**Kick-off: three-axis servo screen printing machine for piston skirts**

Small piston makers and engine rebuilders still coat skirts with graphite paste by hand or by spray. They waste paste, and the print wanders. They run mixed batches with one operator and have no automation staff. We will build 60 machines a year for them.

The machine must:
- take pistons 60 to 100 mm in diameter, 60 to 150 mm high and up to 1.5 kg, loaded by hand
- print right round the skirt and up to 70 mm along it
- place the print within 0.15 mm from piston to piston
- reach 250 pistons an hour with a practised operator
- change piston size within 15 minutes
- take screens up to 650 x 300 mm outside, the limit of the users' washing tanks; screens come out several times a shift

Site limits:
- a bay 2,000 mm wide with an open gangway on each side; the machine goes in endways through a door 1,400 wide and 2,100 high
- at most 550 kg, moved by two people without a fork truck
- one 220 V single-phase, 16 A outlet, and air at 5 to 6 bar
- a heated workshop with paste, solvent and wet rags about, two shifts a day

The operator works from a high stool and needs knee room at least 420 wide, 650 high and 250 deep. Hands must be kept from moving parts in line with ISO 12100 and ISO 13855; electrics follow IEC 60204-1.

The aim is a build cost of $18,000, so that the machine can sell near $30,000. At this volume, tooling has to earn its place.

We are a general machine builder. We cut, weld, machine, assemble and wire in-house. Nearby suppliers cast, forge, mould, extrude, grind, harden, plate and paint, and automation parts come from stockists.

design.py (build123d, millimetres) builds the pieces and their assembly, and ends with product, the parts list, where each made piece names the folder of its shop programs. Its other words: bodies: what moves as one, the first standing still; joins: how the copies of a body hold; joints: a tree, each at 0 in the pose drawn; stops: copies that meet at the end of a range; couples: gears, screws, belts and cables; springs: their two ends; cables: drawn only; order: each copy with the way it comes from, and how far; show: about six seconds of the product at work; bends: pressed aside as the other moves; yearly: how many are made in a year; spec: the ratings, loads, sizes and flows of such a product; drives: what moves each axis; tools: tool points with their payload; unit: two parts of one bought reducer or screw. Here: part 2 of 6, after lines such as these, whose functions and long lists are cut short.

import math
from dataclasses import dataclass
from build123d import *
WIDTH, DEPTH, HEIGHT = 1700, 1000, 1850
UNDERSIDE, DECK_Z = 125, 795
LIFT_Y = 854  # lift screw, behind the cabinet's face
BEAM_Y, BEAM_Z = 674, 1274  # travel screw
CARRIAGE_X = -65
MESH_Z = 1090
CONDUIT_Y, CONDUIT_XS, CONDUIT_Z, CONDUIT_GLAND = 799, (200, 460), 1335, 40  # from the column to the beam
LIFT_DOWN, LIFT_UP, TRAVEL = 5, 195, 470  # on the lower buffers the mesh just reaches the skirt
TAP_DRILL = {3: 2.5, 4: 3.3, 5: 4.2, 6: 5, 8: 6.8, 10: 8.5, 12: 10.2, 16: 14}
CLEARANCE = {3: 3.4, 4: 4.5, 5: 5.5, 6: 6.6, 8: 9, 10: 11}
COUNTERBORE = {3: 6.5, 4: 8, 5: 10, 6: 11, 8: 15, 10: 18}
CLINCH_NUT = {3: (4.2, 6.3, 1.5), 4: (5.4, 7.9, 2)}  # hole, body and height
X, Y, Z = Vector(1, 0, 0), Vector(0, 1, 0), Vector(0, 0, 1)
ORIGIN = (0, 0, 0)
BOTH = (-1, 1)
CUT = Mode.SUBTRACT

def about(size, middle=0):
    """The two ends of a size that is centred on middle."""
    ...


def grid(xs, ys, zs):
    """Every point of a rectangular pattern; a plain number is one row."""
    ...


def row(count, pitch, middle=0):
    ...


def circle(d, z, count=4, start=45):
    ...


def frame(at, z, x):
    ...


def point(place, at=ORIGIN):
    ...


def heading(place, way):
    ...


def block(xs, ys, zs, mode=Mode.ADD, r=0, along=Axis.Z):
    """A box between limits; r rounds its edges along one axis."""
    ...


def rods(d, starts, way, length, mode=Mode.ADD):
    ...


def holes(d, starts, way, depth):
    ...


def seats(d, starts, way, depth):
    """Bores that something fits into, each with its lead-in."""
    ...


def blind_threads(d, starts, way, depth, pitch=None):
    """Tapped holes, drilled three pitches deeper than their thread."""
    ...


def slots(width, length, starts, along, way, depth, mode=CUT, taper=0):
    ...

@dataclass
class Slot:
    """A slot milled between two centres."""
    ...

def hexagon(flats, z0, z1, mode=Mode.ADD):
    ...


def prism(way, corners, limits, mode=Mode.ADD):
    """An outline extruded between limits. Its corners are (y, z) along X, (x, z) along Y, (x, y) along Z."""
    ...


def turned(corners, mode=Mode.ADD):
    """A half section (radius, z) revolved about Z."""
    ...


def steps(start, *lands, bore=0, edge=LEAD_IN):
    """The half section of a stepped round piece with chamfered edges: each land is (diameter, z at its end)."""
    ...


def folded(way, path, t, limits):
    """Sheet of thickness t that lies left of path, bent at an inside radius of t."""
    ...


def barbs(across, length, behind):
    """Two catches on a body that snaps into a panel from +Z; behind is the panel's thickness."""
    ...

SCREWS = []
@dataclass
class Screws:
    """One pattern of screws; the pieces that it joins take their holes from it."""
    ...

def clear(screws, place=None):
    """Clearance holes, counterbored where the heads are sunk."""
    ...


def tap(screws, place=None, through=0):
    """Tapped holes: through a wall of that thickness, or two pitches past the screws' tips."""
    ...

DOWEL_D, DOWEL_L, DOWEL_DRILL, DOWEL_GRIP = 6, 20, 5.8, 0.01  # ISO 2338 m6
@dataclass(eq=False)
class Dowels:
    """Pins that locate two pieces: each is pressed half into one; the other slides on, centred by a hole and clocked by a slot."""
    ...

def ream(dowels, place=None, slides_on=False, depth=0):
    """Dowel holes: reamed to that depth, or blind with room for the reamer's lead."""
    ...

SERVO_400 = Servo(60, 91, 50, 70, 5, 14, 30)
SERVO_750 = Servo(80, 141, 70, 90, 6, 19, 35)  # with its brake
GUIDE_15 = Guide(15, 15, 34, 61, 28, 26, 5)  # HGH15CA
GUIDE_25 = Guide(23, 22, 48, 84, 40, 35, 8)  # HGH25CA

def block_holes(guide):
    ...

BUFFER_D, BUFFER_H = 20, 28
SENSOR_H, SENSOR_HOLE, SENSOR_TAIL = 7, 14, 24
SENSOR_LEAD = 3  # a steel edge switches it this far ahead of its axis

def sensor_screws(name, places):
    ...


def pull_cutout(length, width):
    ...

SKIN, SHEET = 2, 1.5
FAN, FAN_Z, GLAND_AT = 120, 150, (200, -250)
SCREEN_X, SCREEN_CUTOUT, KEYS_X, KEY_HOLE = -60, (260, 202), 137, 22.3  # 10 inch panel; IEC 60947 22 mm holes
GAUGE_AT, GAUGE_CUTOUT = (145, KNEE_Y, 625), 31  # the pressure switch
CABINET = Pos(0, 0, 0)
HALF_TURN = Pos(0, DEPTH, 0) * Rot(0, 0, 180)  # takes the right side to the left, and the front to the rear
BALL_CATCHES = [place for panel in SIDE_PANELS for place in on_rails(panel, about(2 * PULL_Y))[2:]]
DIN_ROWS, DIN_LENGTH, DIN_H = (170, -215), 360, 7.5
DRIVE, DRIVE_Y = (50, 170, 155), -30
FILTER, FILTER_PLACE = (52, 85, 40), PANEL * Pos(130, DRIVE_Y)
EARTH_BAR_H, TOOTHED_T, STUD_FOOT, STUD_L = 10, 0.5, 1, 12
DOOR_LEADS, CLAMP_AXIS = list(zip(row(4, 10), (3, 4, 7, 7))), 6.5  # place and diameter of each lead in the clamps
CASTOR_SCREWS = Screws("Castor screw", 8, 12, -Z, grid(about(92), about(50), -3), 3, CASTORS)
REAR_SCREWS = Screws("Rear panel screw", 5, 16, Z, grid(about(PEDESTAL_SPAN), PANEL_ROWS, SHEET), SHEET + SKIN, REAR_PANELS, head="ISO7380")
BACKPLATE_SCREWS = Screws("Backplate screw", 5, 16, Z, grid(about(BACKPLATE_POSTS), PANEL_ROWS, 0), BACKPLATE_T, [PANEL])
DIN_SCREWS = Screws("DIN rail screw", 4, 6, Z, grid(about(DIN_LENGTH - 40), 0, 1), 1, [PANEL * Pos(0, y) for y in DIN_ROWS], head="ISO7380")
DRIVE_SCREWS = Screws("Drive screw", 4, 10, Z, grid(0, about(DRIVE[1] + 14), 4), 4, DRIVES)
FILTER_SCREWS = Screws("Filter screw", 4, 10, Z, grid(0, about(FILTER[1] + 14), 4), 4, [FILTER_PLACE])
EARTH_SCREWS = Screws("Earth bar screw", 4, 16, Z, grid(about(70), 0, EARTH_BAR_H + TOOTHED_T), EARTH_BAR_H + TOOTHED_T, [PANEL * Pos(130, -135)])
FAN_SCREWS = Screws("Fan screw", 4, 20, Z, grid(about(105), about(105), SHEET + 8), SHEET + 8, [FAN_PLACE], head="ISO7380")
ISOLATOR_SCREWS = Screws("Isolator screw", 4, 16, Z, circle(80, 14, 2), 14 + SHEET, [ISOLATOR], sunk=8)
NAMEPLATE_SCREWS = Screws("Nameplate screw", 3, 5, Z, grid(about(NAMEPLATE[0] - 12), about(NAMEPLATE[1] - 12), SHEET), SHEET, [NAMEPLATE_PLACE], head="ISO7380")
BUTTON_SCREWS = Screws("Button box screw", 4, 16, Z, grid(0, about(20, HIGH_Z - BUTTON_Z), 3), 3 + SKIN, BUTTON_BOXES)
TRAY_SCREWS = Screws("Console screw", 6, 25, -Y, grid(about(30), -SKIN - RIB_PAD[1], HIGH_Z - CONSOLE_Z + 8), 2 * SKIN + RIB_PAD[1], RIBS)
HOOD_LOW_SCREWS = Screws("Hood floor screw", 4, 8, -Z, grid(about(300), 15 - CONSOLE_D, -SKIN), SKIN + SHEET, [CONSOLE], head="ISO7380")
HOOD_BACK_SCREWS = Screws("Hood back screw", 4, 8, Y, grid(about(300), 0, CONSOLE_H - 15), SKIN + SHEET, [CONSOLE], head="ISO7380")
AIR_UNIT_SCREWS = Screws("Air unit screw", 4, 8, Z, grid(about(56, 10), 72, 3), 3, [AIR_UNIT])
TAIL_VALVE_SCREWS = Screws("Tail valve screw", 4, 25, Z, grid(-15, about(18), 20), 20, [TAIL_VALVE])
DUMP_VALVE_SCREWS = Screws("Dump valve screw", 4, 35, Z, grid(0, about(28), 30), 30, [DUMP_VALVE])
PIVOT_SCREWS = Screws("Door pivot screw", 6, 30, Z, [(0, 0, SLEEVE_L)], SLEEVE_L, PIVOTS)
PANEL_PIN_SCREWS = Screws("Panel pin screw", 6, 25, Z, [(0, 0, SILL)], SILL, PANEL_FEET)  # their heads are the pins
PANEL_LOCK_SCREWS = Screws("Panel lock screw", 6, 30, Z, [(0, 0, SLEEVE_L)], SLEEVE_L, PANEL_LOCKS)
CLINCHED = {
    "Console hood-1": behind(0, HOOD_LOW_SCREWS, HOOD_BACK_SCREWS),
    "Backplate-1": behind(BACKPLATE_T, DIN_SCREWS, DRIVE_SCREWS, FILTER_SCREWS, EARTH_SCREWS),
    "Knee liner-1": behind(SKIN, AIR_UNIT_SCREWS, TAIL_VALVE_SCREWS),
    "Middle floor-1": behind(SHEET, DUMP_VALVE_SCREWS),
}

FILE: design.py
def make_touch_case():
    wide, high = (size - 0.2 for size in SCREEN_CUTOUT)
    with BuildPart() as case:
        block(about(276), about(218), (0, 10), r=8)
        chamfer(case.edges().group_by(Axis.Z)[-1], 3)
        block(about(wide), about(high), (-30, 0), r=2)
        block(about(250), about(192), (7, 10), CUT, r=3)
        barbs(high, 160, SHEET)  # panel clips
    return case.part


def make_touch_bezel():
    with BuildPart() as bezel:
        block(about(250), about(192), (7, 10), r=3)
        block(about(206), about(132), (7, 10), CUT)
    return bezel.part


def make_touch_display():
    with BuildPart() as display:
        block(about(200), about(126), (7, 8.5))
    return display.part


def make_clinch_nut(d):
    hole, body, height = CLINCH_NUT[d]
    with BuildPart() as nut:
        turned(steps(-0.9, (hole, 0), (body, height), bore=d, edge=0))
    return nut.part


def make_din_rail():
    half = [(13.5, 0), (13.5, DIN_H - 1), (17.5, DIN_H - 1), (17.5, DIN_H), (12.5, DIN_H), (12.5, 1)]  # EN 60715, 35 x 7.5
    with BuildPart() as rail:
        prism(X, half + [(-y, z) for y, z in half[::-1]], about(DIN_LENGTH))
        clear(DIN_SCREWS)
    return rail.part


def make_module(module):
    """Switchgear that snaps on a DIN rail, with a row of terminals on each shoulder."""
    _, wide, high, deep = module
    shoulder, ways = 0.7 * deep, row(max(round(wide / 11), 1), 9)
    with BuildPart() as case:
        block(about(wide), about(high), (4, shoulder))
        block(about(wide), about(0.55 * high), (shoulder, deep))
        half = [(17.6, 4), (17, DIN_H - 1), (17.55, DIN_H - 1), (17.55, DIN_H)]
        prism(X, half + [(-y, z) for y, z in half[::-1]], about(wide), CUT)
        holes(5, grid(ways, about(0.78 * high), shoulder), -Z, 4)
    return case.part


def make_servo_drive():
    wide, high, deep = DRIVE
    with BuildPart() as drive:
        block(about(wide), about(high + 28), (0, 4), r=3)
        block(about(wide), about(high), (4, deep))
        for y in row(4, 38):
            block(about(16, 8), about(26, y), (deep - 6, deep), CUT)  # display and keyed sockets
        for z in row(5, 10, 40):
            block((-wide / 2, 10 - wide / 2), about(high), about(5, z), CUT)  # heat sink
        clear(DRIVE_SCREWS)
    return drive.part


def make_mains_filter():
    wide, high, deep = FILTER
    with BuildPart() as can:
        block(about(wide), about(high + 28), (0, 4), r=8)
        block(about(wide), about(high), (4, deep), r=3)
        clear(FILTER_SCREWS)
    return can.part


def make_earth_bar():
    with BuildPart() as bar:
        block(about(84), about(12), (0, EARTH_BAR_H))
        holes(3.5, grid(row(5, 11), 0, EARTH_BAR_H), -Z, 3)
        clear(EARTH_SCREWS)
    return bar.part


def make_earth_stud():
    with BuildPart() as stud:
        turned(steps(0, (13, STUD_FOOT), (4, STUD_L), edge=0.3))
    return stud.part


def make_cable_clamp():
    with BuildPart() as clamp:
        block(about(46), about(16), (0, 2 * CLAMP_AXIS), r=2)
        for x, d in DOOR_LEADS:
            holes(d + 0.2, [(x, -8, CLAMP_AXIS)], Y, 16)
    return clamp.part


def make_fan():
    with BuildPart() as fan:
        block(about(FAN), about(FAN), (-25, 0), r=6)
        Hole(FAN / 2 - 4)
        rods(44, [(0, 0, -3)], -Z, 22)
        with Locations((0, 0, -23.5)):
            Box(FAN - 4, 5, 3)
        with Locations((0, 0, -12)), PolarLocations(36, 7):
            Box(34, 20, 1.5, rotation=(35, 0, 0))
        tap(FAN_SCREWS, through=25)
    return fan.part


def make_fan_filter():
    with BuildPart() as grille:
        block(about(FAN + 4), about(FAN + 4), (SHEET, SHEET + 8), r=6)
        slots(6, 90, grid(0, row(10, 9), SHEET), X, Z, 8)
        clear(FAN_SCREWS)
    return grille.part


def make_mains_plug():
    with BuildPart() as plug:
        turned(steps(0, (16, 25), (40, 70), edge=2))
        rods(4.8, grid(about(19), 0, 70), Z, 19)
    return plug.part


def make_gland(thread, bore, flats, height):
    with BuildPart() as gland:
        hexagon(flats, 0, 6)
        turned(steps(-12, (thread, 2), (flats - 2, height)))
        Hole(bore / 2)
    return gland.part


AIR_AXIS = 32  # ports of the air unit, off the wall
AIR_KNOB, AIR_INLET = frame((-52, 16, AIR_AXIS), Y, X), frame((-72, 0, AIR_AXIS), -X, Y)
AIR_OUTLET, TAIL_VALVE_PORTS, DUMP_PORTS = (82, 0, AIR_AXIS), grid(row(3, 16, -15), -25, 10), grid(row(4, 16), 0, 40)
PIPE_D, PIPE_PITCH, PIPE_L = 13.16, 1.337, 9  # G1/4


def make_air_unit():
    with BuildPart() as unit:
        block(about(74, 10), (10, 80), (0, 3), r=4)  # wall bracket
        block((-22, 68), about(40), (3, AIR_AXIS + 21), r=5, along=Axis.Y)
        rods(30, [(10, 20, AIR_AXIS)], Y, 44)  # regulator's cap
        rods(34, grid((0, 46), -20, AIR_AXIS), -Y, 55)  # bowls
        rods(10, [(0, -75, AIR_AXIS)], -Y, 16)  # drain
        rods(40, [(0, 0, AIR_AXIS + 21)], Z, 16)  # gauge
        holes(35, [(0, 0, AIR_AXIS + 37)], -Z, 2)
        block((-72, -22), about(32), about(32, AIR_AXIS), r=4, along=Axis.X)  # shut-off valve
        rods(8, [point(AIR_KNOB)], Y, 16)
        holes(PIPE_D, [point(AIR_INLET)], X, PIPE_L + 3)
        rods(13, [AIR_OUTLET], -X, 14)
        clear(AIR_UNIT_SCREWS)
    return unit.part


def make_air_knob():
    with BuildPart() as knob:
        turned([(0, 16), (4, 16), (4, 0), (10, 0), (10, 4), (24, 4), (22, 38, 8), (0, 38)])
    return knob.part


def make_air_inlet():
    with BuildPart() as inlet:
        turned(steps(-PIPE_L, (PIPE_D, 0), (17, 16), (22, 42), (12, 52), bore=7))
    return inlet.part


def make_tail_valve():
    with BuildPart() as valve:
        block((-45, 15), about(30), (0, 20), r=2)
        block((15, 48), about(36), (0, 26), r=3)  # coil and plug
        rods(10, TAIL_VALVE_PORTS, Y, 10)
        clear(TAIL_VALVE_SCREWS)
    return valve.part


def make_dump_valve():
    """Without its 24 V it shuts the supply and vents every line behind it."""
    with BuildPart() as valve:
        block(about(68), about(40), (0, 30), r=2)
        block((-68, -34), about(36), (0, 36), r=3)  # coil and plug
        rods(13, DUMP_PORTS, -Z, 10)
        rods(16, [(34, 0, 15)], X, 30)  # silencer
        clear(DUMP_VALVE_SCREWS)
    return valve.part


GAUGE_PORT, GAUGE_PLUG = (-5, -4, -38), (8, 8, -28)


def make_pressure_switch():
    side = GAUGE_CUTOUT - 0.2
    with BuildPart() as switch:
        block(about(38), about(38), (0, 8), r=2)
        block(about(26), (-3, 13), (7, 8), CUT, r=1)  # display
        rods(5, grid(row(3, 9), -10, 8), Z, 1)  # keys
        block(about(side), about(side), (GAUGE_PLUG[2], 0), r=1)
        barbs(side, 12, SKIN)
        rods(10, [GAUGE_PORT], Z, 10)
    return switch.part


# ================================================================ guard: sizes
@dataclass
class Profile:
    """A square aluminium profile with four 8 mm T-slots and a core hole for M8."""
    size: float
    r: float
    lip: float
    room: float  # half width behind the lips
    shelf: float  # depth at which the room narrows
    depth: float
    void: float  # holes in the corners

    def slot(self):
        top, floor = self.size / 2, self.room - (self.depth - self.shelf)
        half = [(4.1, top), (4.1, top - self.lip), (self.room, top - self.lip), (self.room, top - self.shelf), (floor, top - self.depth)]
        return half + [(-u, v) for u, v in half[::-1]]


PROFILE_40, PROFILE_30 = Profile(40, 4, 4, 10.2, 7.6, 12.5, 5.5), Profile(30, 2, 2.2, 8.2, 5, 9, 3.2)
BAR_40, BAR_30, CAP_T, GUARD_INSET = PROFILE_40.size, PROFILE_30.size, 4, 5
GUARD_X, GUARD_Y = WIDTH / 2 - GUARD_INSET - BAR_40 / 2, GUARD_INSET + BAR_40 / 2  # the front right post
GUARD_TOP = HEIGHT - CAP_T
GUARD_POST, GUARD_MID = GUARD_TOP - DECK_Z, (GUARD_TOP + DECK_Z) / 2
GUARD_LONG, GUARD_SIDE = 2 * GUARD_X - BAR_40, DEPTH - 2 * GUARD_Y - BAR_40
DOOR_GAP, LEAF_T, HINGE_H, HINGE_SPAN = 4, 5, 50, 796
GATE_H = GUARD_POST - 2 * BAR_40 - 2 * DOOR_GAP
SIDE_GATE_W, REAR_GATE_W = GUARD_SIDE - 2 * DOOR_GAP, (GUARD_LONG - 3 * DOOR_GAP) / 2
PANE_T, PANE_LAP, ROOF_T = 5, 5, 4
GRIP, GRIP_X = (122, 46), 372  # from the middle of a side pane
INTERLOCK_X = 660
CURTAIN_L, CURTAIN_Z, CURTAIN_W, CURTAIN_CAP = 634, 1160, 36, 22
FRONT_RAIL_Z, FRONT_PANE_Z, FRONT_PANE_LAP = 1500, (1440, 1840), 12  # the fixed pane overlaps the top of the curtain's light
LAMP_L, LAMP_X, LAMP_H = 1160, 190, 36
JUNCTION_X, JUNCTION_DROP, JUNCTION, JUNCTION_STRIP_T = -700, 215, (50, 135, 30), 6

GUARD_POSTS = [frame(p, Y, Z) for p in grid(about(2 * GUARD_X), (GUARD_Y, DEPTH - GUARD_Y), GUARD_MID)]
LONG_SILLS = [turn * Pos(0, GUARD_Y, DECK_Z + BAR_40 / 2) for turn in (CABINET, HALF_TURN)]
SIDE_SILLS = [turn * Pos(GUARD_X, DEPTH / 2, DECK_Z + BAR_40 / 2) * Rot(0, 0, 90) for turn in (CABINET, HALF_TURN)]
LONG_HEADERS = [Pos(0, 0, GUARD_POST - BAR_40) * sill for sill in LONG_SILLS]
SIDE_HEADERS = [Pos(0, 0, GUARD_POST - BAR_40) * sill for sill in SIDE_SILLS]
FRONT_RAIL = Pos(0, GUARD_Y, FRONT_RAIL_Z)  # a third long header, over the curtain
FRONT_PANE = frame((0, GUARD_INSET, FRONT_RAIL_Z), -Y, X)
POST_CAPS = [Pos(point(post) + Z * (GUARD_POST / 2)) for post in GUARD_POSTS]
ROOF = Pos(0, DEPTH / 2, GUARD_TOP)

# A gate's frame stands on its hinge line: X runs along the gate, Y into the guard. Right, left, rear right, rear left.
HINGE_OUT, HINGE_ON = BAR_40 / 2 + LEAF_T, (BAR_40 + DOOR_GAP) / 2
GATES = [frame((side * (GUARD_X + HINGE_OUT), GUARD_Y + HINGE_ON, GUARD_MID), Z * side, Y) for side in (1, -1)]
GATES += [frame((side * (GUARD_X - HINGE_ON), DEPTH - GUARD_Y + HINGE_OUT, GUARD_MID), Z * side, -X * side) for side in (1, -1)]
GATE_WIDTHS = (SIDE_GATE_W, SIDE_GATE_W, REAR_GATE_W, REAR_GATE_W)
PANES = [gate * Pos((DOOR_GAP + w) / 2, LEAF_T + BAR_30 / 2, 0) * Rot(90, 0, 0) for gate, w in zip(GATES, GATE_WIDTHS)]
STILES = [pane * Pos(x, 0) * Rot(0, 0, 90) for pane, w in zip(PANES, GATE_WIDTHS) for x in about(w - BAR_30)]
GATE_RAILS = [pane * Pos(0, y) for pane in PANES for y in about(GATE_H - BAR_30)]
GRIPS = [pane * Pos(GRIP_X, 0, PANE_T / 2) for pane in PANES[:2]]
REAR_KNOBS = [stile * Pos(0, 0, BAR_30 / 2) for stile in STILES[5::2]]
HINGES = [gate * Pos(0, 0, z) for gate in GATES for z in about(HINGE_SPAN)]
INTERLOCKS = [frame(point(gate, (INTERLOCK_X, LEAF_T + BAR_40, 0)) + Z * ((GATE_H - BAR_30) / 2), heading(gate, Y), Z.cross(heading(gate, Y))) for gate in GATES]
INTERLOCK_RISE = (BAR_30 + BAR_40) / 2 + DOOR_GAP
GATE_FIXINGS = [switch * Pos(side * 33, 0, BAR_30 - BAR_40) for side, switch in zip((1, -1), INTERLOCKS[2:])]  # on the rear gates' top rails
CURTAINS = [frame((side * GUARD_LONG / 2, GUARD_Y, CURTAIN_Z), -X * side, Z) for side in BOTH]
LAMP = frame((LAMP_X, GUARD_Y, GUARD_TOP - BAR_40), -Z, X)
JUNCTION_HANGER = frame((JUNCTION_X, DEPTH - GUARD_Y - BAR_40 / 2, GUARD_TOP - BAR_40 / 2), -Y, X)
JUNCTION_BOX = JUNCTION_HANGER * Pos(10, -JUNCTION_DROP, JUNCTION_STRIP_T)


def end_screws(name, profile, rails):
    """M8 button heads in both ends of each (place, length); they slide into the upright's slot."""
    ends = [place * frame((end * length / 2, 0, 0), X * end, Y) for place, length in rails for end in BOTH]
    return Screws(name, 8, 20, Z, [(0, 0, profile.lip)], profile.lip, ends, head="ISO7380")


def slot_screws(name, length, at, through, profile, frames, slot=X, out=Z, **more):
    """M5 screws into hammer nuts, through a piece of that thickness."""
    return Screws(name, 5, length, out, at, through + profile.lip, frames, slot=slot, **more)


GUARD_LENGTHS = (GUARD_LONG, GUARD_LONG, GUARD_SIDE, GUARD_SIDE)
SILL_END_SCREWS = end_screws("Sill end screw", PROFILE_40, zip(LONG_SILLS + SIDE_SILLS, GUARD_LENGTHS))
HEADER_END_SCREWS = end_screws("Header end screw", PROFILE_40, zip(LONG_HEADERS + SIDE_HEADERS + [FRONT_RAIL], (*GUARD_LENGTHS, GUARD_LONG)))
GATE_END_SCREWS = end_screws("Gate end screw", PROFILE_30, [(rail, GATE_WIDTHS[k // 2] - 2 * BAR_30) for k, rail in enumerate(GATE_RAILS)])
POST_CAP_SCREWS = Screws("Post cap screw", 8, 16, Z, [(0, 0, CAP_T)], CAP_T, POST_CAPS, sunk=2, head="ISO7380")
LONG_SILL_SCREWS = Screws("Long sill screw", 6, 45, Z, grid(row(4, 480), 0, BAR_40 / 2), BAR_40 + SHEET, LONG_SILLS, sunk=PROFILE_40.depth)
SIDE_SILL_SCREWS = Screws("Side sill screw", 6, 45, Z, grid(about(700), 0, BAR_40 / 2), BAR_40 + SHEET, SIDE_SILLS, sunk=PROFILE_40.depth)
POST_LEAF_SCREWS = slot_screws("Post leaf screw", 16, [(-HINGE_ON, 0, 0)], LEAF_T, PROFILE_40, HINGES, Z, -Y, head="ISO10642")
GATE_LEAF_SCREWS = slot_screws("Gate leaf screw", 12, [((DOOR_GAP + BAR_30) / 2, 0, 0)], LEAF_T, PROFILE_30, HINGES, Z, -Y, head="ISO10642")
INTERLOCK_SCREWS = slot_screws("Interlock screw", 20, [(0, INTERLOCK_RISE, 10)], 10, PROFILE_40, INTERLOCKS)
STRIKER_SCREWS = slot_screws("Striker screw", 12, [ORIGIN], BAR_40 - BAR_30, PROFILE_30, INTERLOCKS, sunk=5.5)
REAR_KNOB_SCREWS = slot_screws("Rear knob screw", 20, [(0, 0, 22)], 22, PROFILE_30, REAR_KNOBS, sunk=9.5)
GATE_RAIL_SCREWS = slot_screws("Gate rail screw", 8, grid(about(228), 0, 0), 0, PROFILE_30, GATE_FIXINGS, head="ISO7380")
CURTAIN_SCREWS = slot_screws("Curtain screw", 40, grid(about(CURTAIN_L - CURTAIN_CAP), 0, CURTAIN_W), CURTAIN_W, PROFILE_40, CURTAINS, sunk=6)
LAMP_SCREWS = slot_screws("Lamp screw", 12, grid(about(LAMP_L + 20), 0, 2), 2, PROFILE_40, [LAMP])
ROOF_SCREWS = slot_screws("Roof screw", 16, grid(row(4, 480), about(GUARD_SIDE + BAR_40), ROOF_T), ROOF_T, PROFILE_40, [ROOF], head="ISO7380")
FRONT_PANE_SCREWS = slot_screws("Front pane screw", 16, grid(row(4, 480), (0, GUARD_TOP - BAR_40 / 2 - FRONT_RAIL_Z), PANE_T), PANE_T, PROFILE_40, [FRONT_PANE], head="ISO7380")
HANGER_STRIP_SCREWS = slot_screws("Junction strip screw", 16, grid(about(22), 0, JUNCTION_STRIP_T), JUNCTION_STRIP_T, PROFILE_40, [JUNCTION_HANGER])
JUNCTION_SCREWS = Screws("Junction box screw", 4, 30, Z, grid(-10, about(100), JUNCTION[2]), JUNCTION[2], [JUNCTION_BOX], sunk=6)
SLOT_SCREWS = [screws for screws in SCREWS if screws.slot is not None]
RIVET_NUTS = {d: [place for screws in patterns for place in screws.places(screws.grip)] for d, patterns in
              ((4, [BUTTON_SCREWS]), (5, [REAR_SCREWS, BACKPLATE_SCREWS]), (6, [LONG_SILL_SCREWS, SIDE_SILL_SCREWS, TRAY_SCREWS, PIVOT_SCREWS, PANEL_PIN_SCREWS, PANEL_LOCK_SCREWS]))}
RIVET_NUTS[6] += BALL_CATCHES
HAMMER_NUTS = [place for screws in SLOT_SCREWS for place in screws.places(screws.grip)]


# ================================================================ guard: pieces
def slotted_bar(profile, length):
    corner = profile.size - profile.void - 3.6
    with BuildSketch(Plane.YZ) as section:
        RectangleRounded(profile.size, profile.size, profile.r)
        with PolarLocations(0, 4):
            Polygon(*profile.slot()[::-1], align=None, mode=CUT)
        Circle(TAP_DRILL[8] / 2, mode=CUT)
        with GridLocations(corner, corner, 2, 2):
            Circle(profile.void / 2, mode=CUT)
    extrude(section.sketch, length / 2, both=True)


END_THREAD, KEY_WAY = 22, 6.5


def tapped_bar(profile, length):
    slotted_bar(profile, length)
    for end in BOTH:
        holes(8, [(end * length / 2, 0, 0)], -X * end, END_THREAD)


def sill_holes(screws):
    """The heads pass the lips and bear on the slot's floor."""
    holes(CLEARANCE[screws.d], screws.at, -Z, BAR_40)
    holes(COUNTERBORE[screws.d], screws.at, -Z, PROFILE_40.lip)


def make_guard_post():
    with BuildPart() as post:
        slotted_bar(PROFILE_40, GUARD_POST)
        holes(POST_CAP_SCREWS.d, [(GUARD_POST / 2, 0, 0)], -X, 16.5)
        holes(KEY_WAY, grid(about(GUARD_POST - BAR_40), 0, BAR_40 / 2), -Z, BAR_40)  # for the key to the end screws
        holes(KEY_WAY, grid((*about(GUARD_POST - BAR_40), FRONT_RAIL_Z - GUARD_MID), BAR_40 / 2, 0), -Y, BAR_40)
    return post.part


def make_long_header():
    with BuildPart() as rail:
        tapped_bar(PROFILE_40, GUARD_LONG)
    return rail.part


def make_side_header():
    with BuildPart() as rail:
        tapped_bar(PROFILE_40, GUARD_SIDE)
    return rail.part


def make_long_sill():
    with BuildPart() as rail:
        tapped_bar(PROFILE_40, GUARD_LONG)
        sill_holes(LONG_SILL_SCREWS)
    return rail.part


def make_side_sill():
    with BuildPart() as rail:
        tapped_bar(PROFILE_40, GUARD_SIDE)
        sill_holes(SIDE_SILL_SCREWS)
    return rail.part


def make_gate_stile():
    with BuildPart() as stile:
        slotted_bar(PROFILE_30, GATE_H)
        holes(KEY_WAY, grid(about(GATE_H - BAR_30), BAR_30 / 2, 0), -Y, BAR_30)
    return stile.part


def make_side_gate_rail():
    with BuildPart() as rail:
        tapped_bar(PROFILE_30, SIDE_GATE_W - 2 * BAR_30)
    return rail.part


def make_rear_gate_rail():
    with BuildPart() as rail:
        tapped_bar(PROFILE_30, REAR_GATE_W - 2 * BAR_30)
    return rail.part


def glazing(width, lap, thickness, mode=Mode.ADD):
    """A slab that fills a gate's opening and reaches lap into its slots."""
    block(about(width - 2 * (BAR_30 - lap)), about(GATE_H - 2 * (BAR_30 - lap)), about(thickness), mode)


def make_side_pane():
    long, wide = pull_cutout(*GRIP)
    with BuildPart() as pane:
        glazing(SIDE_GATE_W, PANE_LAP, PANE_T)
        block(about(wide, GRIP_X), about(long), about(PANE_T), CUT, r=4)
    return pane.part


def make_rear_pane():
    with BuildPart() as pane:
        glazing(REAR_GATE_W, PANE_LAP, PANE_T)
    return pane.part


def make_roof_pane():
    lap = BAR_40 - 8
    with BuildPart() as pane:
        block(about(GUARD_LONG + 2 * lap), about(GUARD_SIDE + 2 * lap), (0, ROOF_T))
        for x, y, _ in grid(about(GUARD_LONG + BAR_40), about(GUARD_SIDE + BAR_40), 0):
            block(about(BAR_40 + 6, x), about(BAR_40 + 6, y), (0, ROOF_T), CUT, r=5)
        holes(7, ROOF_SCREWS.at, -Z, ROOF_T)  # room for the pane to grow
    return pane.part


def make_front_pane():
    with BuildPart() as pane:
        block(about(GUARD_LONG + 2 * FRONT_PANE_LAP), [z - FRONT_RAIL_Z for z in FRONT_PANE_Z], (0, PANE_T), r=3)
        holes(7, FRONT_PANE_SCREWS.at, -Z, PANE_T)
    return pane.part


def make_junction_strip():
    with BuildPart() as strip:
        block(about(40), (-JUNCTION_DROP - JUNCTION[1] / 2, 15), (0, JUNCTION_STRIP_T), r=3)
        clear(HANGER_STRIP_SCREWS)
        tap(JUNCTION_SCREWS, JUNCTION_HANGER, JUNCTION_STRIP_T)
    return strip.part


def make_gasket(width):
    with BuildPart() as gasket:
        glazing(width, PANE_LAP + 2, 8.2)
        glazing(width, PANE_LAP, PANE_T, CUT)
        glazing(width, -2, 8.2, CUT)
    return gasket.part


def make_post_cap():
    with BuildPart() as cap:
        block(about(BAR_40), about(BAR_40), (0, CAP_T), r=PROFILE_40.r)
        chamfer(cap.edges().group_by(Axis.Z)[-1], 1)
        clear(POST_CAP_SCREWS)
    return cap.part


def make_hammer_nut():
    with BuildPart() as nut:
        turned(steps(-4.5, (12.6, 0), (7.6, 1.5), bore=5, edge=0))
        block(about(7.8), about(20), about(20), Mode.INTERSECT)
    return nut.part


def hinge_leaf(reach, screws):
    block((0, reach), (0, LEAF_T), about(HINGE_H))
    Cylinder(LEAF_T - 0.1, HINGE_H)
    with Locations(Plane(screws.at[0], z_dir=screws.out)):
        CounterSinkHole(CLEARANCE[5] / 2, 5.6, LEAF_T, 90)


def make_post_leaf():
    with BuildPart() as leaf:
        hinge_leaf(-34, POST_LEAF_SCREWS)
        block(about(15), about(15), about(20.1), CUT)
        Cylinder(2.5, HINGE_H)
    return leaf.part


def make_gate_leaf():
    with BuildPart() as leaf:
        hinge_leaf(30, GATE_LEAF_SCREWS)
        for end in BOTH:
            block(about(15), about(15), (end * 10, end * HINGE_H), CUT)
        Cylinder(2.55, HINGE_H, mode=CUT)
    return leaf.part


def make_rear_knob():
    with BuildPart() as knob:
        turned([(0, 0), (8, 0), (8, 10), (14, 14), (14, 22, 3), (0, 22)])
        clear(REAR_KNOB_SCREWS)
    return knob.part


def make_interlock():
    with BuildPart() as switch:
        block(about(80), about(26), (0, 18), r=3)
        block(about(22), (0, INTERLOCK_RISE + 11), (0, 10), r=3)
        clear(INTERLOCK_SCREWS)
    return switch.part


def make_striker():
    with BuildPart() as striker:
        block(about(70), about(24), (BAR_30 - BAR_40, 0), r=3)
        clear(STRIKER_SCREWS)
    return striker.part


def make_curtain_body():
    with BuildPart() as body:
        block(about(CURTAIN_L - 2 * CURTAIN_CAP), about(CURTAIN_W), (0, CURTAIN_W - 2), r=2, along=Axis.X)
    return body.part


def make_curtain_optics():
    with BuildPart() as optics:
        block(about(CURTAIN_L), about(CURTAIN_W), (0, CURTAIN_W), r=1.5, along=Axis.X)
        block(about(CURTAIN_L - 2 * CURTAIN_CAP), about(CURTAIN_W), (0, CURTAIN_W - 2), CUT)
        clear(CURTAIN_SCREWS)
    return optics.part


def make_lamp():
    with BuildPart() as lamp:
        prism(X, [(-16, 0), (16, 0), (16, LAMP_H, 6), (-16, LAMP_H, 6)], about(LAMP_L))
        block(about(LAMP_L + 40), about(24), (0, 2), r=4)
        clear(LAMP_SCREWS)
    return lamp.part


def make_lamp_end_cover():
    """It hides the lamp's lead."""
    start, end = LAMP_L / 2 - 7, LAMP_L / 2 + 32
    with BuildPart() as cover:
        prism(Y, [(start, 2, 2), (end, 2, 2), (end, LAMP_H + 3, 2), (start, LAMP_H + 3, 16)], (16, 18))
        rods(7, [(start + 8, 18, 11), (end - 9, 18, LAMP_H - 6)], Y, 1.5)  # low screw heads, clear of the front pane
    return cover.part


def make_junction_box():
    wide, high, deep = JUNCTION
    with BuildPart() as box:
        block(about(wide), about(high), (0, deep), r=3)
        clear(JUNCTION_SCREWS)
    return box.part


# ================================================================ column and lift: sizes, from the lift screw's foot on the deck
COLUMN = Pos(0, LIFT_Y, DECK_Z)
COLUMN_W, COLUMN_FACE, COLUMN_TOP = 300, -94, 805
FLANGE_W, FLANGE_Y, FLANGE_T = 380, (-134, 76), 24
BACK_T, SIDE_T, COLUMN_CAP_T, COVER_FLANGE = 14, 10, 12, 26  # the plates are ground flat, screwed and dowelled, so that no weld bows them
SLOT_X, SLOT_W, BRUSH_LAP = 104, 38, 8
SUPPORT_H, SUPPORT = 34, (88, 60)  # BK20 and BF20: centre height, width and height
SEAT_W, SEAT_H, SEAT_L, SEAT_SHOULDER = 30, 25, 480, 3
SADDLE, SADDLE_Z, SADDLE_BLOCKS = (260, 20, 220), 465, 130
LUG_T, LIFT_NUT_H, LIFT_NUT_W = 12, 40, 112
LIFT_STOP_X, LIFT_STOP_W, LIFT_STOP_L = 45, 24, 56
RISER, RISER_D, SIDE_WAY, SIDE_WAY_Z = (119, -70), 32, (26, 70), 380  # the leads' way up the column
COLUMN_BACK = SUPPORT_H + BACK_T
SEAT_Y = SUPPORT_H - SEAT_H
SADDLE_BACK = SEAT_Y - GUIDE_25.height
SADDLE_FACE = SADDLE_BACK - SADDLE[1]
LIFT_RAIL, LIFT_RAIL_Z = 460, SADDLE_Z + (LIFT_UP - LIFT_DOWN) / 2  # 23 to spare beyond each stop
LIFT_THREAD, LIFT_FIXED, LIFT_FLOATING = (130, 770), 35, 26

# The beam, from the middle of the travel screw
BEAM = Pos(0, BEAM_Y, BEAM_Z)
BEAM_L, BEAM_T = 846, 12
BEAM_FACE, BEAM_BACK, BEAM_LOW, BEAM_TOP = -32, 78, -46, 61
BEAM_WALL, BEAM_END = BEAM_BACK - BEAM_T, BEAM_L / 2 + BEAM_T
LUG_Y = (BEAM_Y + BEAM_BACK - LIFT_Y, SADDLE_FACE)
LUG_Z = (BEAM_Z + BEAM_LOW - DECK_Z, BEAM_Z + BEAM_TOP - BEAM_T - DECK_Z)

LIFT_RAILS = [COLUMN * frame((x, SEAT_Y, LIFT_RAIL_Z), -Y, Z) for x in about(2 * SLOT_X)]
LIFT_BLOCKS = [rail * Pos(z - LIFT_RAIL_Z, 0) for rail in LIFT_RAILS for z in about(SADDLE_BLOCKS, SADDLE_Z)]
LIFT_BUFFERS = [COLUMN * Pos(x, 0, SADDLE_Z + end * (way + LIFT_NUT_H / 2 + BUFFER_H)) * Rot(0, 90 + 90 * end, 0)
                for x in about(2 * LIFT_STOP_X) for end, way in zip(BOTH, (LIFT_DOWN, LIFT_UP))]  # they meet the nut housing end on

LIFT_SUPPORTS = [COLUMN * Pos(0, 0, LIFT_THREAD[0] - LIFT_FIXED), COLUMN * Pos(0, 0, LIFT_THREAD[1] + LIFT_FLOATING) * Rot(0, 180, 0)]
LIFT_NUT = COLUMN * Pos(0, 0, SADDLE_Z - LIFT_NUT_H / 2)
LIFT_MOTOR = COLUMN * Rot(0, 0, 180)
LIFT_TRIPS = (-LIFT_DOWN, LIFT_UP - 35, LIFT_UP - 10)  # lower limit, home, upper limit
LIFT_SENSORS = [COLUMN * frame((28, SUPPORT_H, SADDLE_Z + z + math.copysign(LIFT_NUT_H / 2 + SENSOR_LEAD, z)), -Y, X) for z in LIFT_TRIPS]
LUGS = [COLUMN * Pos(x, 0, 0) for x in about(2 * SLOT_X)]
COLUMN_SIDES = [COLUMN * Pos(x, 0, 0) for x in about(COLUMN_W - SIDE_T)]
STRIP_H = COLUMN_TOP + COLUMN_CAP_T - FLANGE_T
EDGE_STRIPS = [side * frame((0, COLUMN_FACE, FLANGE_T + STRIP_H / 2), -Y, X * way) for side, way in zip(COLUMN_SIDES, BOTH)]
BRUSHES = [lug * Pos(0, COLUMN_FACE + SKIN + 1, 0) * Rot(0, 0, turn) for lug in LUGS for turn in (180, 0)]
CONDUIT_GLANDS = [Pos(x, CONDUIT_Y, CONDUIT_Z + 3) for x in CONDUIT_XS]


def servo_screws(name, servo, place, length=16):
    return Screws(name, servo.screw, length, -Z, circle(servo.circle, -servo.flange), servo.flange, [place])


def block_screws(name, guide, d, length, plate, sunk, blocks):
    return Screws(name, d, length, Z, [Vector(p) + Z * plate for p in block_holes(guide)], plate, blocks, sunk=sunk)


COLUMN_SCREWS = Screws("Column screw", 10, 40, Z, grid(about(FLANGE_W - 40), (FLANGE_Y[0] + 22, FLANGE_Y[1] - 22), FLANGE_T), FLANGE_T + SHEET, [COLUMN])
LIFT_MOTOR_SCREWS = servo_screws("Lift motor screw", SERVO_750, LIFT_MOTOR, 20)
LIFT_RAIL_SCREWS = Screws("Lift rail screw", 6, 25, Z, grid(row(8, GUIDE_25.pitch), 0, GUIDE_25.rail_h), GUIDE_25.rail_h, LIFT_RAILS, sunk=9)
SADDLE_SCREWS = block_screws("Saddle screw", GUIDE_25, 6, 20, SADDLE[1], 7, LIFT_BLOCKS)
FIXED_SCREWS = Screws("Lower support screw", 8, 60, -Y, grid(about(70), SUPPORT_H - SUPPORT[1], about(19, LIFT_FIXED / 2)), SUPPORT[1], LIFT_SUPPORTS[:1], sunk=11)
FLOATING_SCREWS = Screws("Upper support screw", 8, 60, -Y, grid(about(70), SUPPORT_H - SUPPORT[1], LIFT_FLOATING / 2), SUPPORT[1], LIFT_SUPPORTS[1:], sunk=11)
LIFT_NUT_SCREWS = Screws("Lift nut screw", 6, 20, -Z, circle(51, -10), 10, [LIFT_NUT])
LIFT_HOUSING_SCREWS = Screws("Lift housing screw", 6, 25, -Y, grid(about(58), SADDLE_FACE, about(20, LIFT_NUT_H / 2)), SADDLE[1], [LIFT_NUT], sunk=8)
LUG_SCREWS = Screws("Lug screw", 6, 25, Y, grid(0, SADDLE_BACK, row(3, 38, sum(LUG_Z) / 2)), SADDLE[1], LUGS, sunk=8)
COLUMN_CAP_SCREWS = Screws("Column cap screw", 5, 20, Z, grid(0, (-65, 15), COLUMN_TOP + COLUMN_CAP_T), COLUMN_CAP_T, COLUMN_SIDES)
STRIP_SCREWS = Screws("Edge strip screw", 4, 8, Z, grid(0, row(3, 350), 0), SKIN, EDGE_STRIPS, head="ISO7380")
COVER_TOP_SCREWS = Screws("Cover top screw", 5, 10, Z, grid(about(120), COLUMN_FACE + 16, COLUMN_TOP + COLUMN_CAP_T + SKIN), SKIN, [COLUMN])
COVER_FOOT_SCREWS = Screws("Cover foot screw", 5, 10, Z, grid(about(120), COLUMN_FACE - 16, FLANGE_T + SKIN), SKIN, [COLUMN])
CONDUIT_ANGLE_SCREWS = Screws("Conduit angle screw", 6, 12, X, grid(COLUMN_W / 2 + 3, about(44, CONDUIT_Y - LIFT_Y), CONDUIT_Z - DECK_Z - 35), 3, [COLUMN])
LIFT_SENSOR_SCREWS = sensor_screws("Lift sensor screw", LIFT_SENSORS)
COLUMN_SIDE_SCREWS = Screws("Column side screw", 5, 25, Y, grid(0, COLUMN_BACK, row(7, 115, (FLANGE_T + COLUMN_TOP) / 2)), BACK_T, COLUMN_SIDES)
BACK_FOOT_SCREWS = Screws("Back foot screw", 8, 30, -Z, grid(row(4, 84), SUPPORT_H + BACK_T / 2, 0), FLANGE_T, [COLUMN], sunk=9)
SIDE_FOOT_SCREWS = Screws("Side foot screw", 5, 30, -Z, grid(0, row(3, 40, -42), 0), FLANGE_T, COLUMN_SIDES, sunk=6)
SEAT_SCREWS = Screws("Rail seat screw", 8, 25, -Z, grid(row(4, 120), 0, -SEAT_H - BACK_T), BACK_T, LIFT_RAILS)
LIFT_STOP_SCREWS = Screws("Lift stop screw", 8, 35, Y, grid(0, COLUMN_BACK, about(36, -LIFT_STOP_L / 2)), BACK_T, LIFT_BUFFERS)
FOOT_DOWELS = Dowels(-Z, grid(about(160), SUPPORT_H + BACK_T / 2, FLANGE_T), [COLUMN])
SEAT_DOWELS = Dowels(Z, grid(about(240), 0, -SEAT_H), LIFT_RAILS[:1])  # the saddle lines the other seat up with this one
LIFT_STOP_DOWELS = Dowels(-Y, [(0, SUPPORT_H, -LIFT_STOP_L / 2)], LIFT_BUFFERS)


def make_column_foot():
    with BuildPart() as foot:
        block(about(FLANGE_W), FLANGE_Y, (0, FLANGE_T), r=8)
        seats(SERVO_750.pilot, [ORIGIN], Z, FLANGE_T)
        holes(RISER_D, [(*RISER, 0)], Z, FLANGE_T)
        clear(COLUMN_SCREWS)
        tap(LIFT_MOTOR_SCREWS, COLUMN)
        tap(COVER_FOOT_SCREWS)
        for screws in (BACK_FOOT_SCREWS, SIDE_FOOT_SCREWS):
            clear(screws, COLUMN)
        ream(FOOT_DOWELS, slides_on=True, depth=FLANGE_T)
    return foot.part


def make_column_back():
    with BuildPart() as back:
        block(about(COLUMN_W), (SUPPORT_H, COLUMN_BACK), (FLANGE_T, COLUMN_TOP))
        for screws in (FIXED_SCREWS, FLOATING_SCREWS, LIFT_SENSOR_SCREWS):
            tap(screws, COLUMN, BACK_T)
        for screws in (COLUMN_SIDE_SCREWS, SEAT_SCREWS, LIFT_STOP_SCREWS):
            clear(screws, COLUMN)
        for dowels in (SEAT_DOWELS, LIFT_STOP_DOWELS):
            ream(dowels, COLUMN, depth=BACK_T)
        tap(BACK_FOOT_SCREWS)
        ream(FOOT_DOWELS, depth=13)
    return back.part


def make_column_left_side():
    with BuildPart() as side:
        block(about(SIDE_T), (COLUMN_FACE + SKIN, SUPPORT_H), (FLANGE_T, COLUMN_TOP))
        for screws in (COLUMN_CAP_SCREWS, COLUMN_SIDE_SCREWS, SIDE_FOOT_SCREWS):
            tap(screws)
        tap(STRIP_SCREWS, COLUMN_SIDES[0])
    return side.part


def make_column_right_side():
    with BuildPart() as side:
        add(make_column_left_side())
        slots(*SIDE_WAY, [(SIDE_T / 2, RISER[1], SIDE_WAY_Z)], Z, -X, SIDE_T)
        tap(CONDUIT_ANGLE_SCREWS, COLUMN_SIDES[1], SIDE_T)
    return side.part


def make_rail_seat():
    with BuildPart() as seat:
        block(about(SEAT_L), about(SEAT_W), (-SEAT_H, 0))
        block(about(SEAT_L), (GUIDE_25.rail_w / 2, SEAT_W / 2), (0, SEAT_SHOULDER))
        tap(LIFT_RAIL_SCREWS)
        tap(SEAT_SCREWS)
        ream(SEAT_DOWELS, slides_on=True, depth=SEAT_H)
    return seat.part


def make_lift_stop():
    with BuildPart() as stop:
        block(about(LIFT_STOP_W), (-LIFT_STOP_W / 2, SUPPORT_H), (-LIFT_STOP_L, 0))
        blind_threads(6, [ORIGIN], -Z, 12)  # buffer
        tap(LIFT_STOP_SCREWS)
        ream(LIFT_STOP_DOWELS, slides_on=True)
    return stop.part


def make_column_cap():
    with BuildPart() as cap:
        block(about(COLUMN_W), (COLUMN_FACE + 2 * SKIN, COLUMN_BACK), (COLUMN_TOP, COLUMN_TOP + COLUMN_CAP_T), r=2)
        clear(COLUMN_CAP_SCREWS, COLUMN)
        tap(COVER_TOP_SCREWS, through=COLUMN_CAP_T)
    return cap.part


def make_column_cover():
    top, low = COLUMN_TOP + COLUMN_CAP_T + SKIN, FLANGE_T + SKIN
    with BuildPart() as cover:
        folded(X, [(COLUMN_FACE + COVER_FLANGE, top), (COLUMN_FACE, top), (COLUMN_FACE, low), (COLUMN_FACE - COVER_FLANGE, low)], SKIN, about(2 * SLOT_X - SLOT_W))
        clear(COVER_TOP_SCREWS)
        clear(COVER_FOOT_SCREWS)
    return cover.part


def make_edge_strip():
    with BuildPart() as strip:
        block((SLOT_X + SLOT_W / 2 - (COLUMN_W - SIDE_T) / 2, SIDE_T / 2), about(STRIP_H), (-SKIN, 0))
        clear(STRIP_SCREWS)
    return strip.part


def make_slot_grommet():
    wide, long = SIDE_WAY
    with BuildPart() as grommet:
        slots(wide + 0.6, long + 0.6, [ORIGIN], X, -Z, SIDE_T, Mode.ADD)
        slots(wide + 6, long + 6, [ORIGIN], X, Z, 3, Mode.ADD)
        slots(wide - 3, long - 3, [(0, 0, 3)], X, -Z, SIDE_T + 3)
    return grommet.part


def make_slot_brush():
    with BuildPart() as brush:
        block((0.1, SLOT_W / 2 + BRUSH_LAP), about(2), (FLANGE_T + 1, COLUMN_TOP))
        block(about(LUG_T + 0.2), about(2), (LUG_Z[0] - 1, LUG_Z[1] + 1), CUT)  # the bristles part round the lug
    return brush.part


def make_saddle():
    with BuildPart() as saddle:
        block(about(SADDLE[0]), (SADDLE_FACE, SADDLE_BACK), about(SADDLE[2], SADDLE_Z), r=6, along=Axis.Y)
        for screws in (SADDLE_SCREWS, LIFT_HOUSING_SCREWS, LUG_SCREWS):
            clear(screws, COLUMN)
    return saddle.part


def make_saddle_lug():
    with BuildPart() as lug:
        block(about(LUG_T), LUG_Y, LUG_Z)
        tap(LUG_SCREWS)
        tap(BEAM_SCREWS, LUGS[0])
    return lug.part


def make_lift_nut_housing():
    with BuildPart() as housing:
        block(about(LIFT_NUT_W), (SADDLE_BACK, SUPPORT_H - SENSOR_H - 2), (0, LIFT_NUT_H), r=3)  # its back trips the sensors
        seats(40, [ORIGIN], Z, LIFT_NUT_H)
        tap(LIFT_NUT_SCREWS)
        tap(LIFT_HOUSING_SCREWS)
    return housing.part


def make_conduit_angle():
    x, y, top = CONDUIT_XS[0], CONDUIT_Y - LIFT_Y, CONDUIT_Z - DECK_Z + 3
    with BuildPart() as angle:
        folded(Y, [(x + 35, top), (COLUMN_W / 2, top), (COLUMN_W / 2, top - 52)], 3, about(70, y))
        holes(CONDUIT_GLAND + 0.4, [(x, y, top)], -Z, 3)
        clear(CONDUIT_ANGLE_SCREWS)
    return angle.part


def bearing_core(journal, length, play=0, bore=0):
    """What turns in a ball screw's support unit: inner rings and spacers."""
    return steps(0, (1.5 * journal + 2 * play, 4 - play), (2 * journal + 2 * play, length - 4 + play), (1.5 * journal + 2 * play, length), bore=bore, edge=0)


def make_support_core(journal, length, fixed):
    with BuildPart() as core:
        turned(bearing_core(journal, length, bore=journal))
        if fixed:
            turned(steps(-12, (1.5 * journal, 0), bore=journal))  # lock nut
    return core.part


def make_pillow_support(length, screws):
    with BuildPart() as support:
        block(about(SUPPORT[0]), (SUPPORT_H - SUPPORT[1], SUPPORT_H), (0, length))
        turned(bearing_core(20, length, 0.03), CUT)
        clear(screws)
    return support.part


def make_lift_screw():
    low, high = LIFT_THREAD
    with BuildPart() as screw:
        turned(steps(SERVO_750.reach + 5, (17, low - LIFT_FIXED - 16), (20, low), (25, high), (20, high + LIFT_FLOATING)))
    return screw.part


# ================================================================ beam and screen travel
TRAVEL_RAIL_ZS, SENSOR_Z = (-24, 28), 2
BEAM_RAW, RAIL_BED = BEAM_WALL - 2, (TRAVEL_RAIL_ZS[0] - GUIDE_15.rail_w / 2, 48)  # milled into the angle; its lower edge aligns the rail
CARRIAGE_L, CARRIAGE_T, CARRIAGE_Z, CARRIAGE_BLOCKS = BEAM_L - TRAVEL - 2 * BUFFER_H, 12, (-117, 47), 250
CARRIAGE_BACK = BEAM_WALL - GUIDE_15.height
CARRIAGE_FACE = CARRIAGE_BACK - CARRIAGE_T
TRAVEL_RAIL, TRAVEL_NUT_L = 790, 42
TRAVEL_FIXED, TRAVEL_FLOATING = (17, 15), (8, 9)  # FK15 and FF15: pilot and flange
MOUNT_L, MOUNT_H = 68, 84
MOUNT_WINDOW = Slot(16, (MOUNT_H / 2, 0, 18), (MOUNT_H / 2, 0, 42), MOUNT_H / 2 - 15)  # for the key to the coupling
BEAM_WAY_X, BEAM_WAY_D = 406, 22
BAR_L, BAR_T, BAR_FACE, BAR_Z = 920, 30, -54, (-121, -51)
TEE_Z, TEE_NECK, TEE_ROOM = -68, (14, 6), (25, 11)  # DIN 650 slot, size 14: width and depth of neck and room
SPACER, SPACER_Z = (56, 36), -99
SCREEN, SCREEN_Y, SCREEN_TUBE, MESH_T = (650, 300), 380, (25, 20), 0.2
CHANNEL_L, CHANNEL_WEB, CHANNEL_H, CLAMP_YS, CLAMP_X = 340, 10, 48, row(4, 90), -14
CHANNEL_JAW, CHANNEL_LIP = 28, 22
REGISTER_Y, REGISTER_COLLAR, NOTCH_DEPTH = 160, (32, 5), 4  # the collar runs in a notch, and moves the channel both ways
SCREEN_PLAY, PLUNGER_Y, DATUM_Z = 1, 130, 10  # two ball plungers hold the frame against the left web, two pins stop it behind
ARM_W, ARM_H, ARM_Z = 25, 40, MESH_Z + 25
HANGER_T, SLIDE_W, SLIDE_T, SLIDE_TOP, HANGER_TOP = 12, 36, 25, 28, 48
CHANNEL_X = (SCREEN[0] + SCREEN_PLAY) / 2
HANGER_X = CHANNEL_X + CHANNEL_WEB + ARM_W + SLIDE_W / 2
ARM_Y = (10 - REGISTER_Y, BEAM_Y + BAR_FACE - HANGER_T - SCREEN_Y)

CARRIAGE = BEAM * Pos(CARRIAGE_X, 0, 0)
TRAVEL_RAILS = [BEAM * frame((0, BEAM_WALL, z), -Y, X) for z in TRAVEL_RAIL_ZS]
TRAVEL_BLOCKS = [rail * Pos(x, 0) for rail in TRAVEL_RAILS for x in about(CARRIAGE_BLOCKS, CARRIAGE_X)]
END_PLATES = [BEAM * Pos(x, 0, 0) for x in about(BEAM_L + BEAM_T)]
TRAVEL_BUFFERS = [BEAM * frame((end * BEAM_L / 2, CARRIAGE_BACK, SENSOR_Z), -X * end, Z) for end in BOTH]
TRAVEL_SUPPORTS = [BEAM * frame((end * (BEAM_L / 2 + unit[0]), 0, 0), -X * end, Z) for end, unit in ((1, TRAVEL_FIXED), (-1, TRAVEL_FLOATING))]
TRAVEL_NUT = CARRIAGE * frame((TRAVEL_NUT_L / 2, 0, 0), -X, Z)
TRAVEL_MOTOR = BEAM * frame((BEAM_END + MOUNT_L, 0, 0), -X, Z)
TRAVEL_LIMIT = TRAVEL / 2 + SENSOR_LEAD  # the flag's edge trips it between the end of the longest print and the buffer
TRAVEL_SENSORS = [BEAM * frame((x, BEAM_WALL, SENSOR_Z), -Y, X) for x in (-TRAVEL_LIMIT, 69 - TRAVEL / 2, TRAVEL_LIMIT)]  # left limit, home, right limit
FLAG = CARRIAGE * frame((0, CARRIAGE_BACK, SENSOR_Z), Y, X)
SPACERS = [CARRIAGE * Pos(x, 0, SPACER_Z) for x in about(CARRIAGE_BLOCKS)]
BAR_CAPS = [CARRIAGE * frame((end * BAR_L / 2, BAR_FACE + BAR_T / 2, sum(BAR_Z) / 2), X * end, Z) for end in BOTH]
HANGERS = [CARRIAGE * Pos(x, BAR_FACE, TEE_Z) for x in about(2 * HANGER_X)]
SCREEN_PLACE = Pos(CARRIAGE_X, SCREEN_Y, MESH_Z)
ARMS = [SCREEN_PLACE * frame((side * (CHANNEL_X + CHANNEL_WEB), 0, ARM_Z - MESH_Z), Z * side, X * side) for side in BOTH]
CHANNELS = [SCREEN_PLACE * frame((side * CHANNEL_X, 0, 0), Z, X * side) for side in BOTH]
CLAMPS = [SCREEN_PLACE * Pos(x, y, MESH_T + SCREEN_TUBE[1]) for y in CLAMP_YS for x in about(2 * (CHANNEL_X + CLAMP_X))]
REGISTERS = [arm * frame((ARM_W / 2, -REGISTER_Y, 0), -Y, X) for arm in ARMS]
FRAME_PLACE = SCREEN_PLACE * Pos(-SCREEN_PLAY / 2, 0)
PLUNGERS = [CHANNELS[1] * frame(p, -X, Y) for p in grid(0, about(2 * PLUNGER_Y), DATUM_Z)]
JACKS = [hanger * Pos(0, -HANGER_T - SLIDE_T / 2, HANGER_TOP) for hanger in HANGERS]
SCREEN_SIDES = [[FRAME_PLACE * Rot(0, 0, turn + half) * Pos(0, (across - SCREEN_TUBE[0]) / 2, MESH_T + SCREEN_TUBE[1] / 2) for half in (0, 180)] for turn, across in ((0, SCREEN[1]), (90, SCREEN[0]))]
VALVES = BEAM * Pos(135, 36, BEAM_TOP)

BEAM_SCREWS = Screws("Beam screw", 6, 16, -Y, grid(about(2 * SLOT_X), BEAM_RAW, row(3, 40, SENSOR_Z)), BEAM_BACK - BEAM_RAW, [BEAM], sunk=8.5)
TRAVEL_RAIL_SCREWS = Screws("Travel rail screw", 4, 20, Z, grid(row(13, GUIDE_15.pitch), 0, GUIDE_15.rail_h), GUIDE_15.rail_h, TRAVEL_RAILS, sunk=5)
CARRIAGE_SCREWS = block_screws("Carriage screw", GUIDE_15, 4, 12, CARRIAGE_T, 4.4, TRAVEL_BLOCKS)
END_HOLES = [(BEAM_BACK - BEAM_T / 2, z) for z in (-32, 28)] + [(y, BEAM_TOP - BEAM_T / 2) for y in (-8, 40)]
LEFT_END_SCREWS = Screws("Left end screw", 5, 16, -X, [(-BEAM_T / 2, *p) for p in END_HOLES], BEAM_T, END_PLATES[:1], sunk=6)
RIGHT_END_SCREWS = Screws("Right end screw", 5, 16, X, [(BEAM_T / 2, *p) for p in END_HOLES], BEAM_T, END_PLATES[1:], sunk=6)
DRIVE_END_SCREWS = Screws("Right support screw", 5, 20, Z, circle(50, sum(TRAVEL_FIXED)), TRAVEL_FIXED[1], TRAVEL_SUPPORTS[:1], sunk=5.5)
FREE_END_SCREWS = Screws("Left support screw", 5, 12, Z, circle(50, sum(TRAVEL_FLOATING)), TRAVEL_FLOATING[1], TRAVEL_SUPPORTS[1:], sunk=5.5)
MOUNT_SCREWS = Screws("Motor mount screw", 5, 16, Z, grid(about(MOUNT_H - 14), about(30), MOUNT_L + BEAM_T), BEAM_T, [TRAVEL_MOTOR], sunk=6)
TRAVEL_MOTOR_SCREWS = servo_screws("Travel motor screw", SERVO_400, TRAVEL_MOTOR)
TRAVEL_NUT_SCREWS = Screws("Travel nut screw", 6, 20, -Z, circle(47, -10), 10, [TRAVEL_NUT])
TRAVEL_HOUSING_SCREWS = Screws("Travel housing screw", 5, 55, -Y, grid(about(54), -CARRIAGE_FACE, about(24, TRAVEL_NUT_L / 2)), 2 * CARRIAGE_FACE, [TRAVEL_NUT], sunk=7)
BAR_SCREWS = Screws("Bar screw", 8, 80, Y, grid(about(30), CARRIAGE_BACK, 0), CARRIAGE_BACK - BAR_FACE - BAR_T, SPACERS)
BAR_CAP_SCREWS = Screws("Bar cap screw", 4, 12, Z, grid((-24, -6), 0, 4), 4, BAR_CAPS, head="ISO7380")
FASCIA_SCREWS = Screws("Fascia screw", 4, 10, -Y, grid(row(4, 256), BEAM_FACE - SKIN, BEAM_TOP - BEAM_T / 2), SKIN, [BEAM], head="ISO7380")
BEAM_COVER_SCREWS = Screws("Beam cover screw", 4, 8, -Y, grid(0, BEAM_FACE - SKIN, (-27, 9)), SKIN, END_PLATES, head="ISO7380")
CONDUIT_PLATE_SCREWS = Screws("Conduit plate screw", 6, 12, Z, grid((360, 390), (25, 55), BEAM_TOP + 3), 3, [BEAM])
VALVE_SCREWS = Screws("Valve island screw", 4, 20, Z, grid(about(82), 0, 12), 12, [VALVES])
TRAVEL_SENSOR_SCREWS = sensor_screws("Travel sensor screw", TRAVEL_SENSORS)
HANGER_SCREWS = Screws("Hanger screw", 8, 25, -Y, grid(about(56), -HANGER_T, 0), HANGER_T + TEE_NECK[1], HANGERS)
SLIDE_SCREWS = Screws("Arm slide screw", 6, 35, -Y, grid(0, -HANGER_T - SLIDE_T, about(20, -26)), SLIDE_T, HANGERS, head="ISO10644")
ARM_SCREWS = Screws("Arm screw", 6, 50, X, grid(ARM_W + SLIDE_W, ARM_Y[1] - SLIDE_T / 2, about(22)), SLIDE_W, ARMS)
CHANNEL_SCREWS = Screws("Channel screw", 6, 35, X, grid(ARM_W, about(200), 0), ARM_W, ARMS, head="ISO10644")
TEE_NUTS = [hanger * frame(Vector(p) + Y * HANGER_SCREWS.grip, -Y, X) for hanger in HANGERS for p in HANGER_SCREWS.at]
END_PINS = [(BEAM_BACK - BEAM_T / 2, -18), (-22, BEAM_TOP - BEAM_T / 2)]
LEFT_END_DOWELS = Dowels(-X, [(BEAM_T / 2, *p) for p in END_PINS], END_PLATES[:1])
RIGHT_END_DOWELS = Dowels(X, [(-BEAM_T / 2, *p) for p in END_PINS], END_PLATES[1:])
SCREEN_STOPS = Dowels(-X, [ORIGIN], [channel * Pos(0, side * (SCREEN[1] + DOWEL_D) / 2, DATUM_Z) for side, channel in zip(BOTH, CHANNELS)])
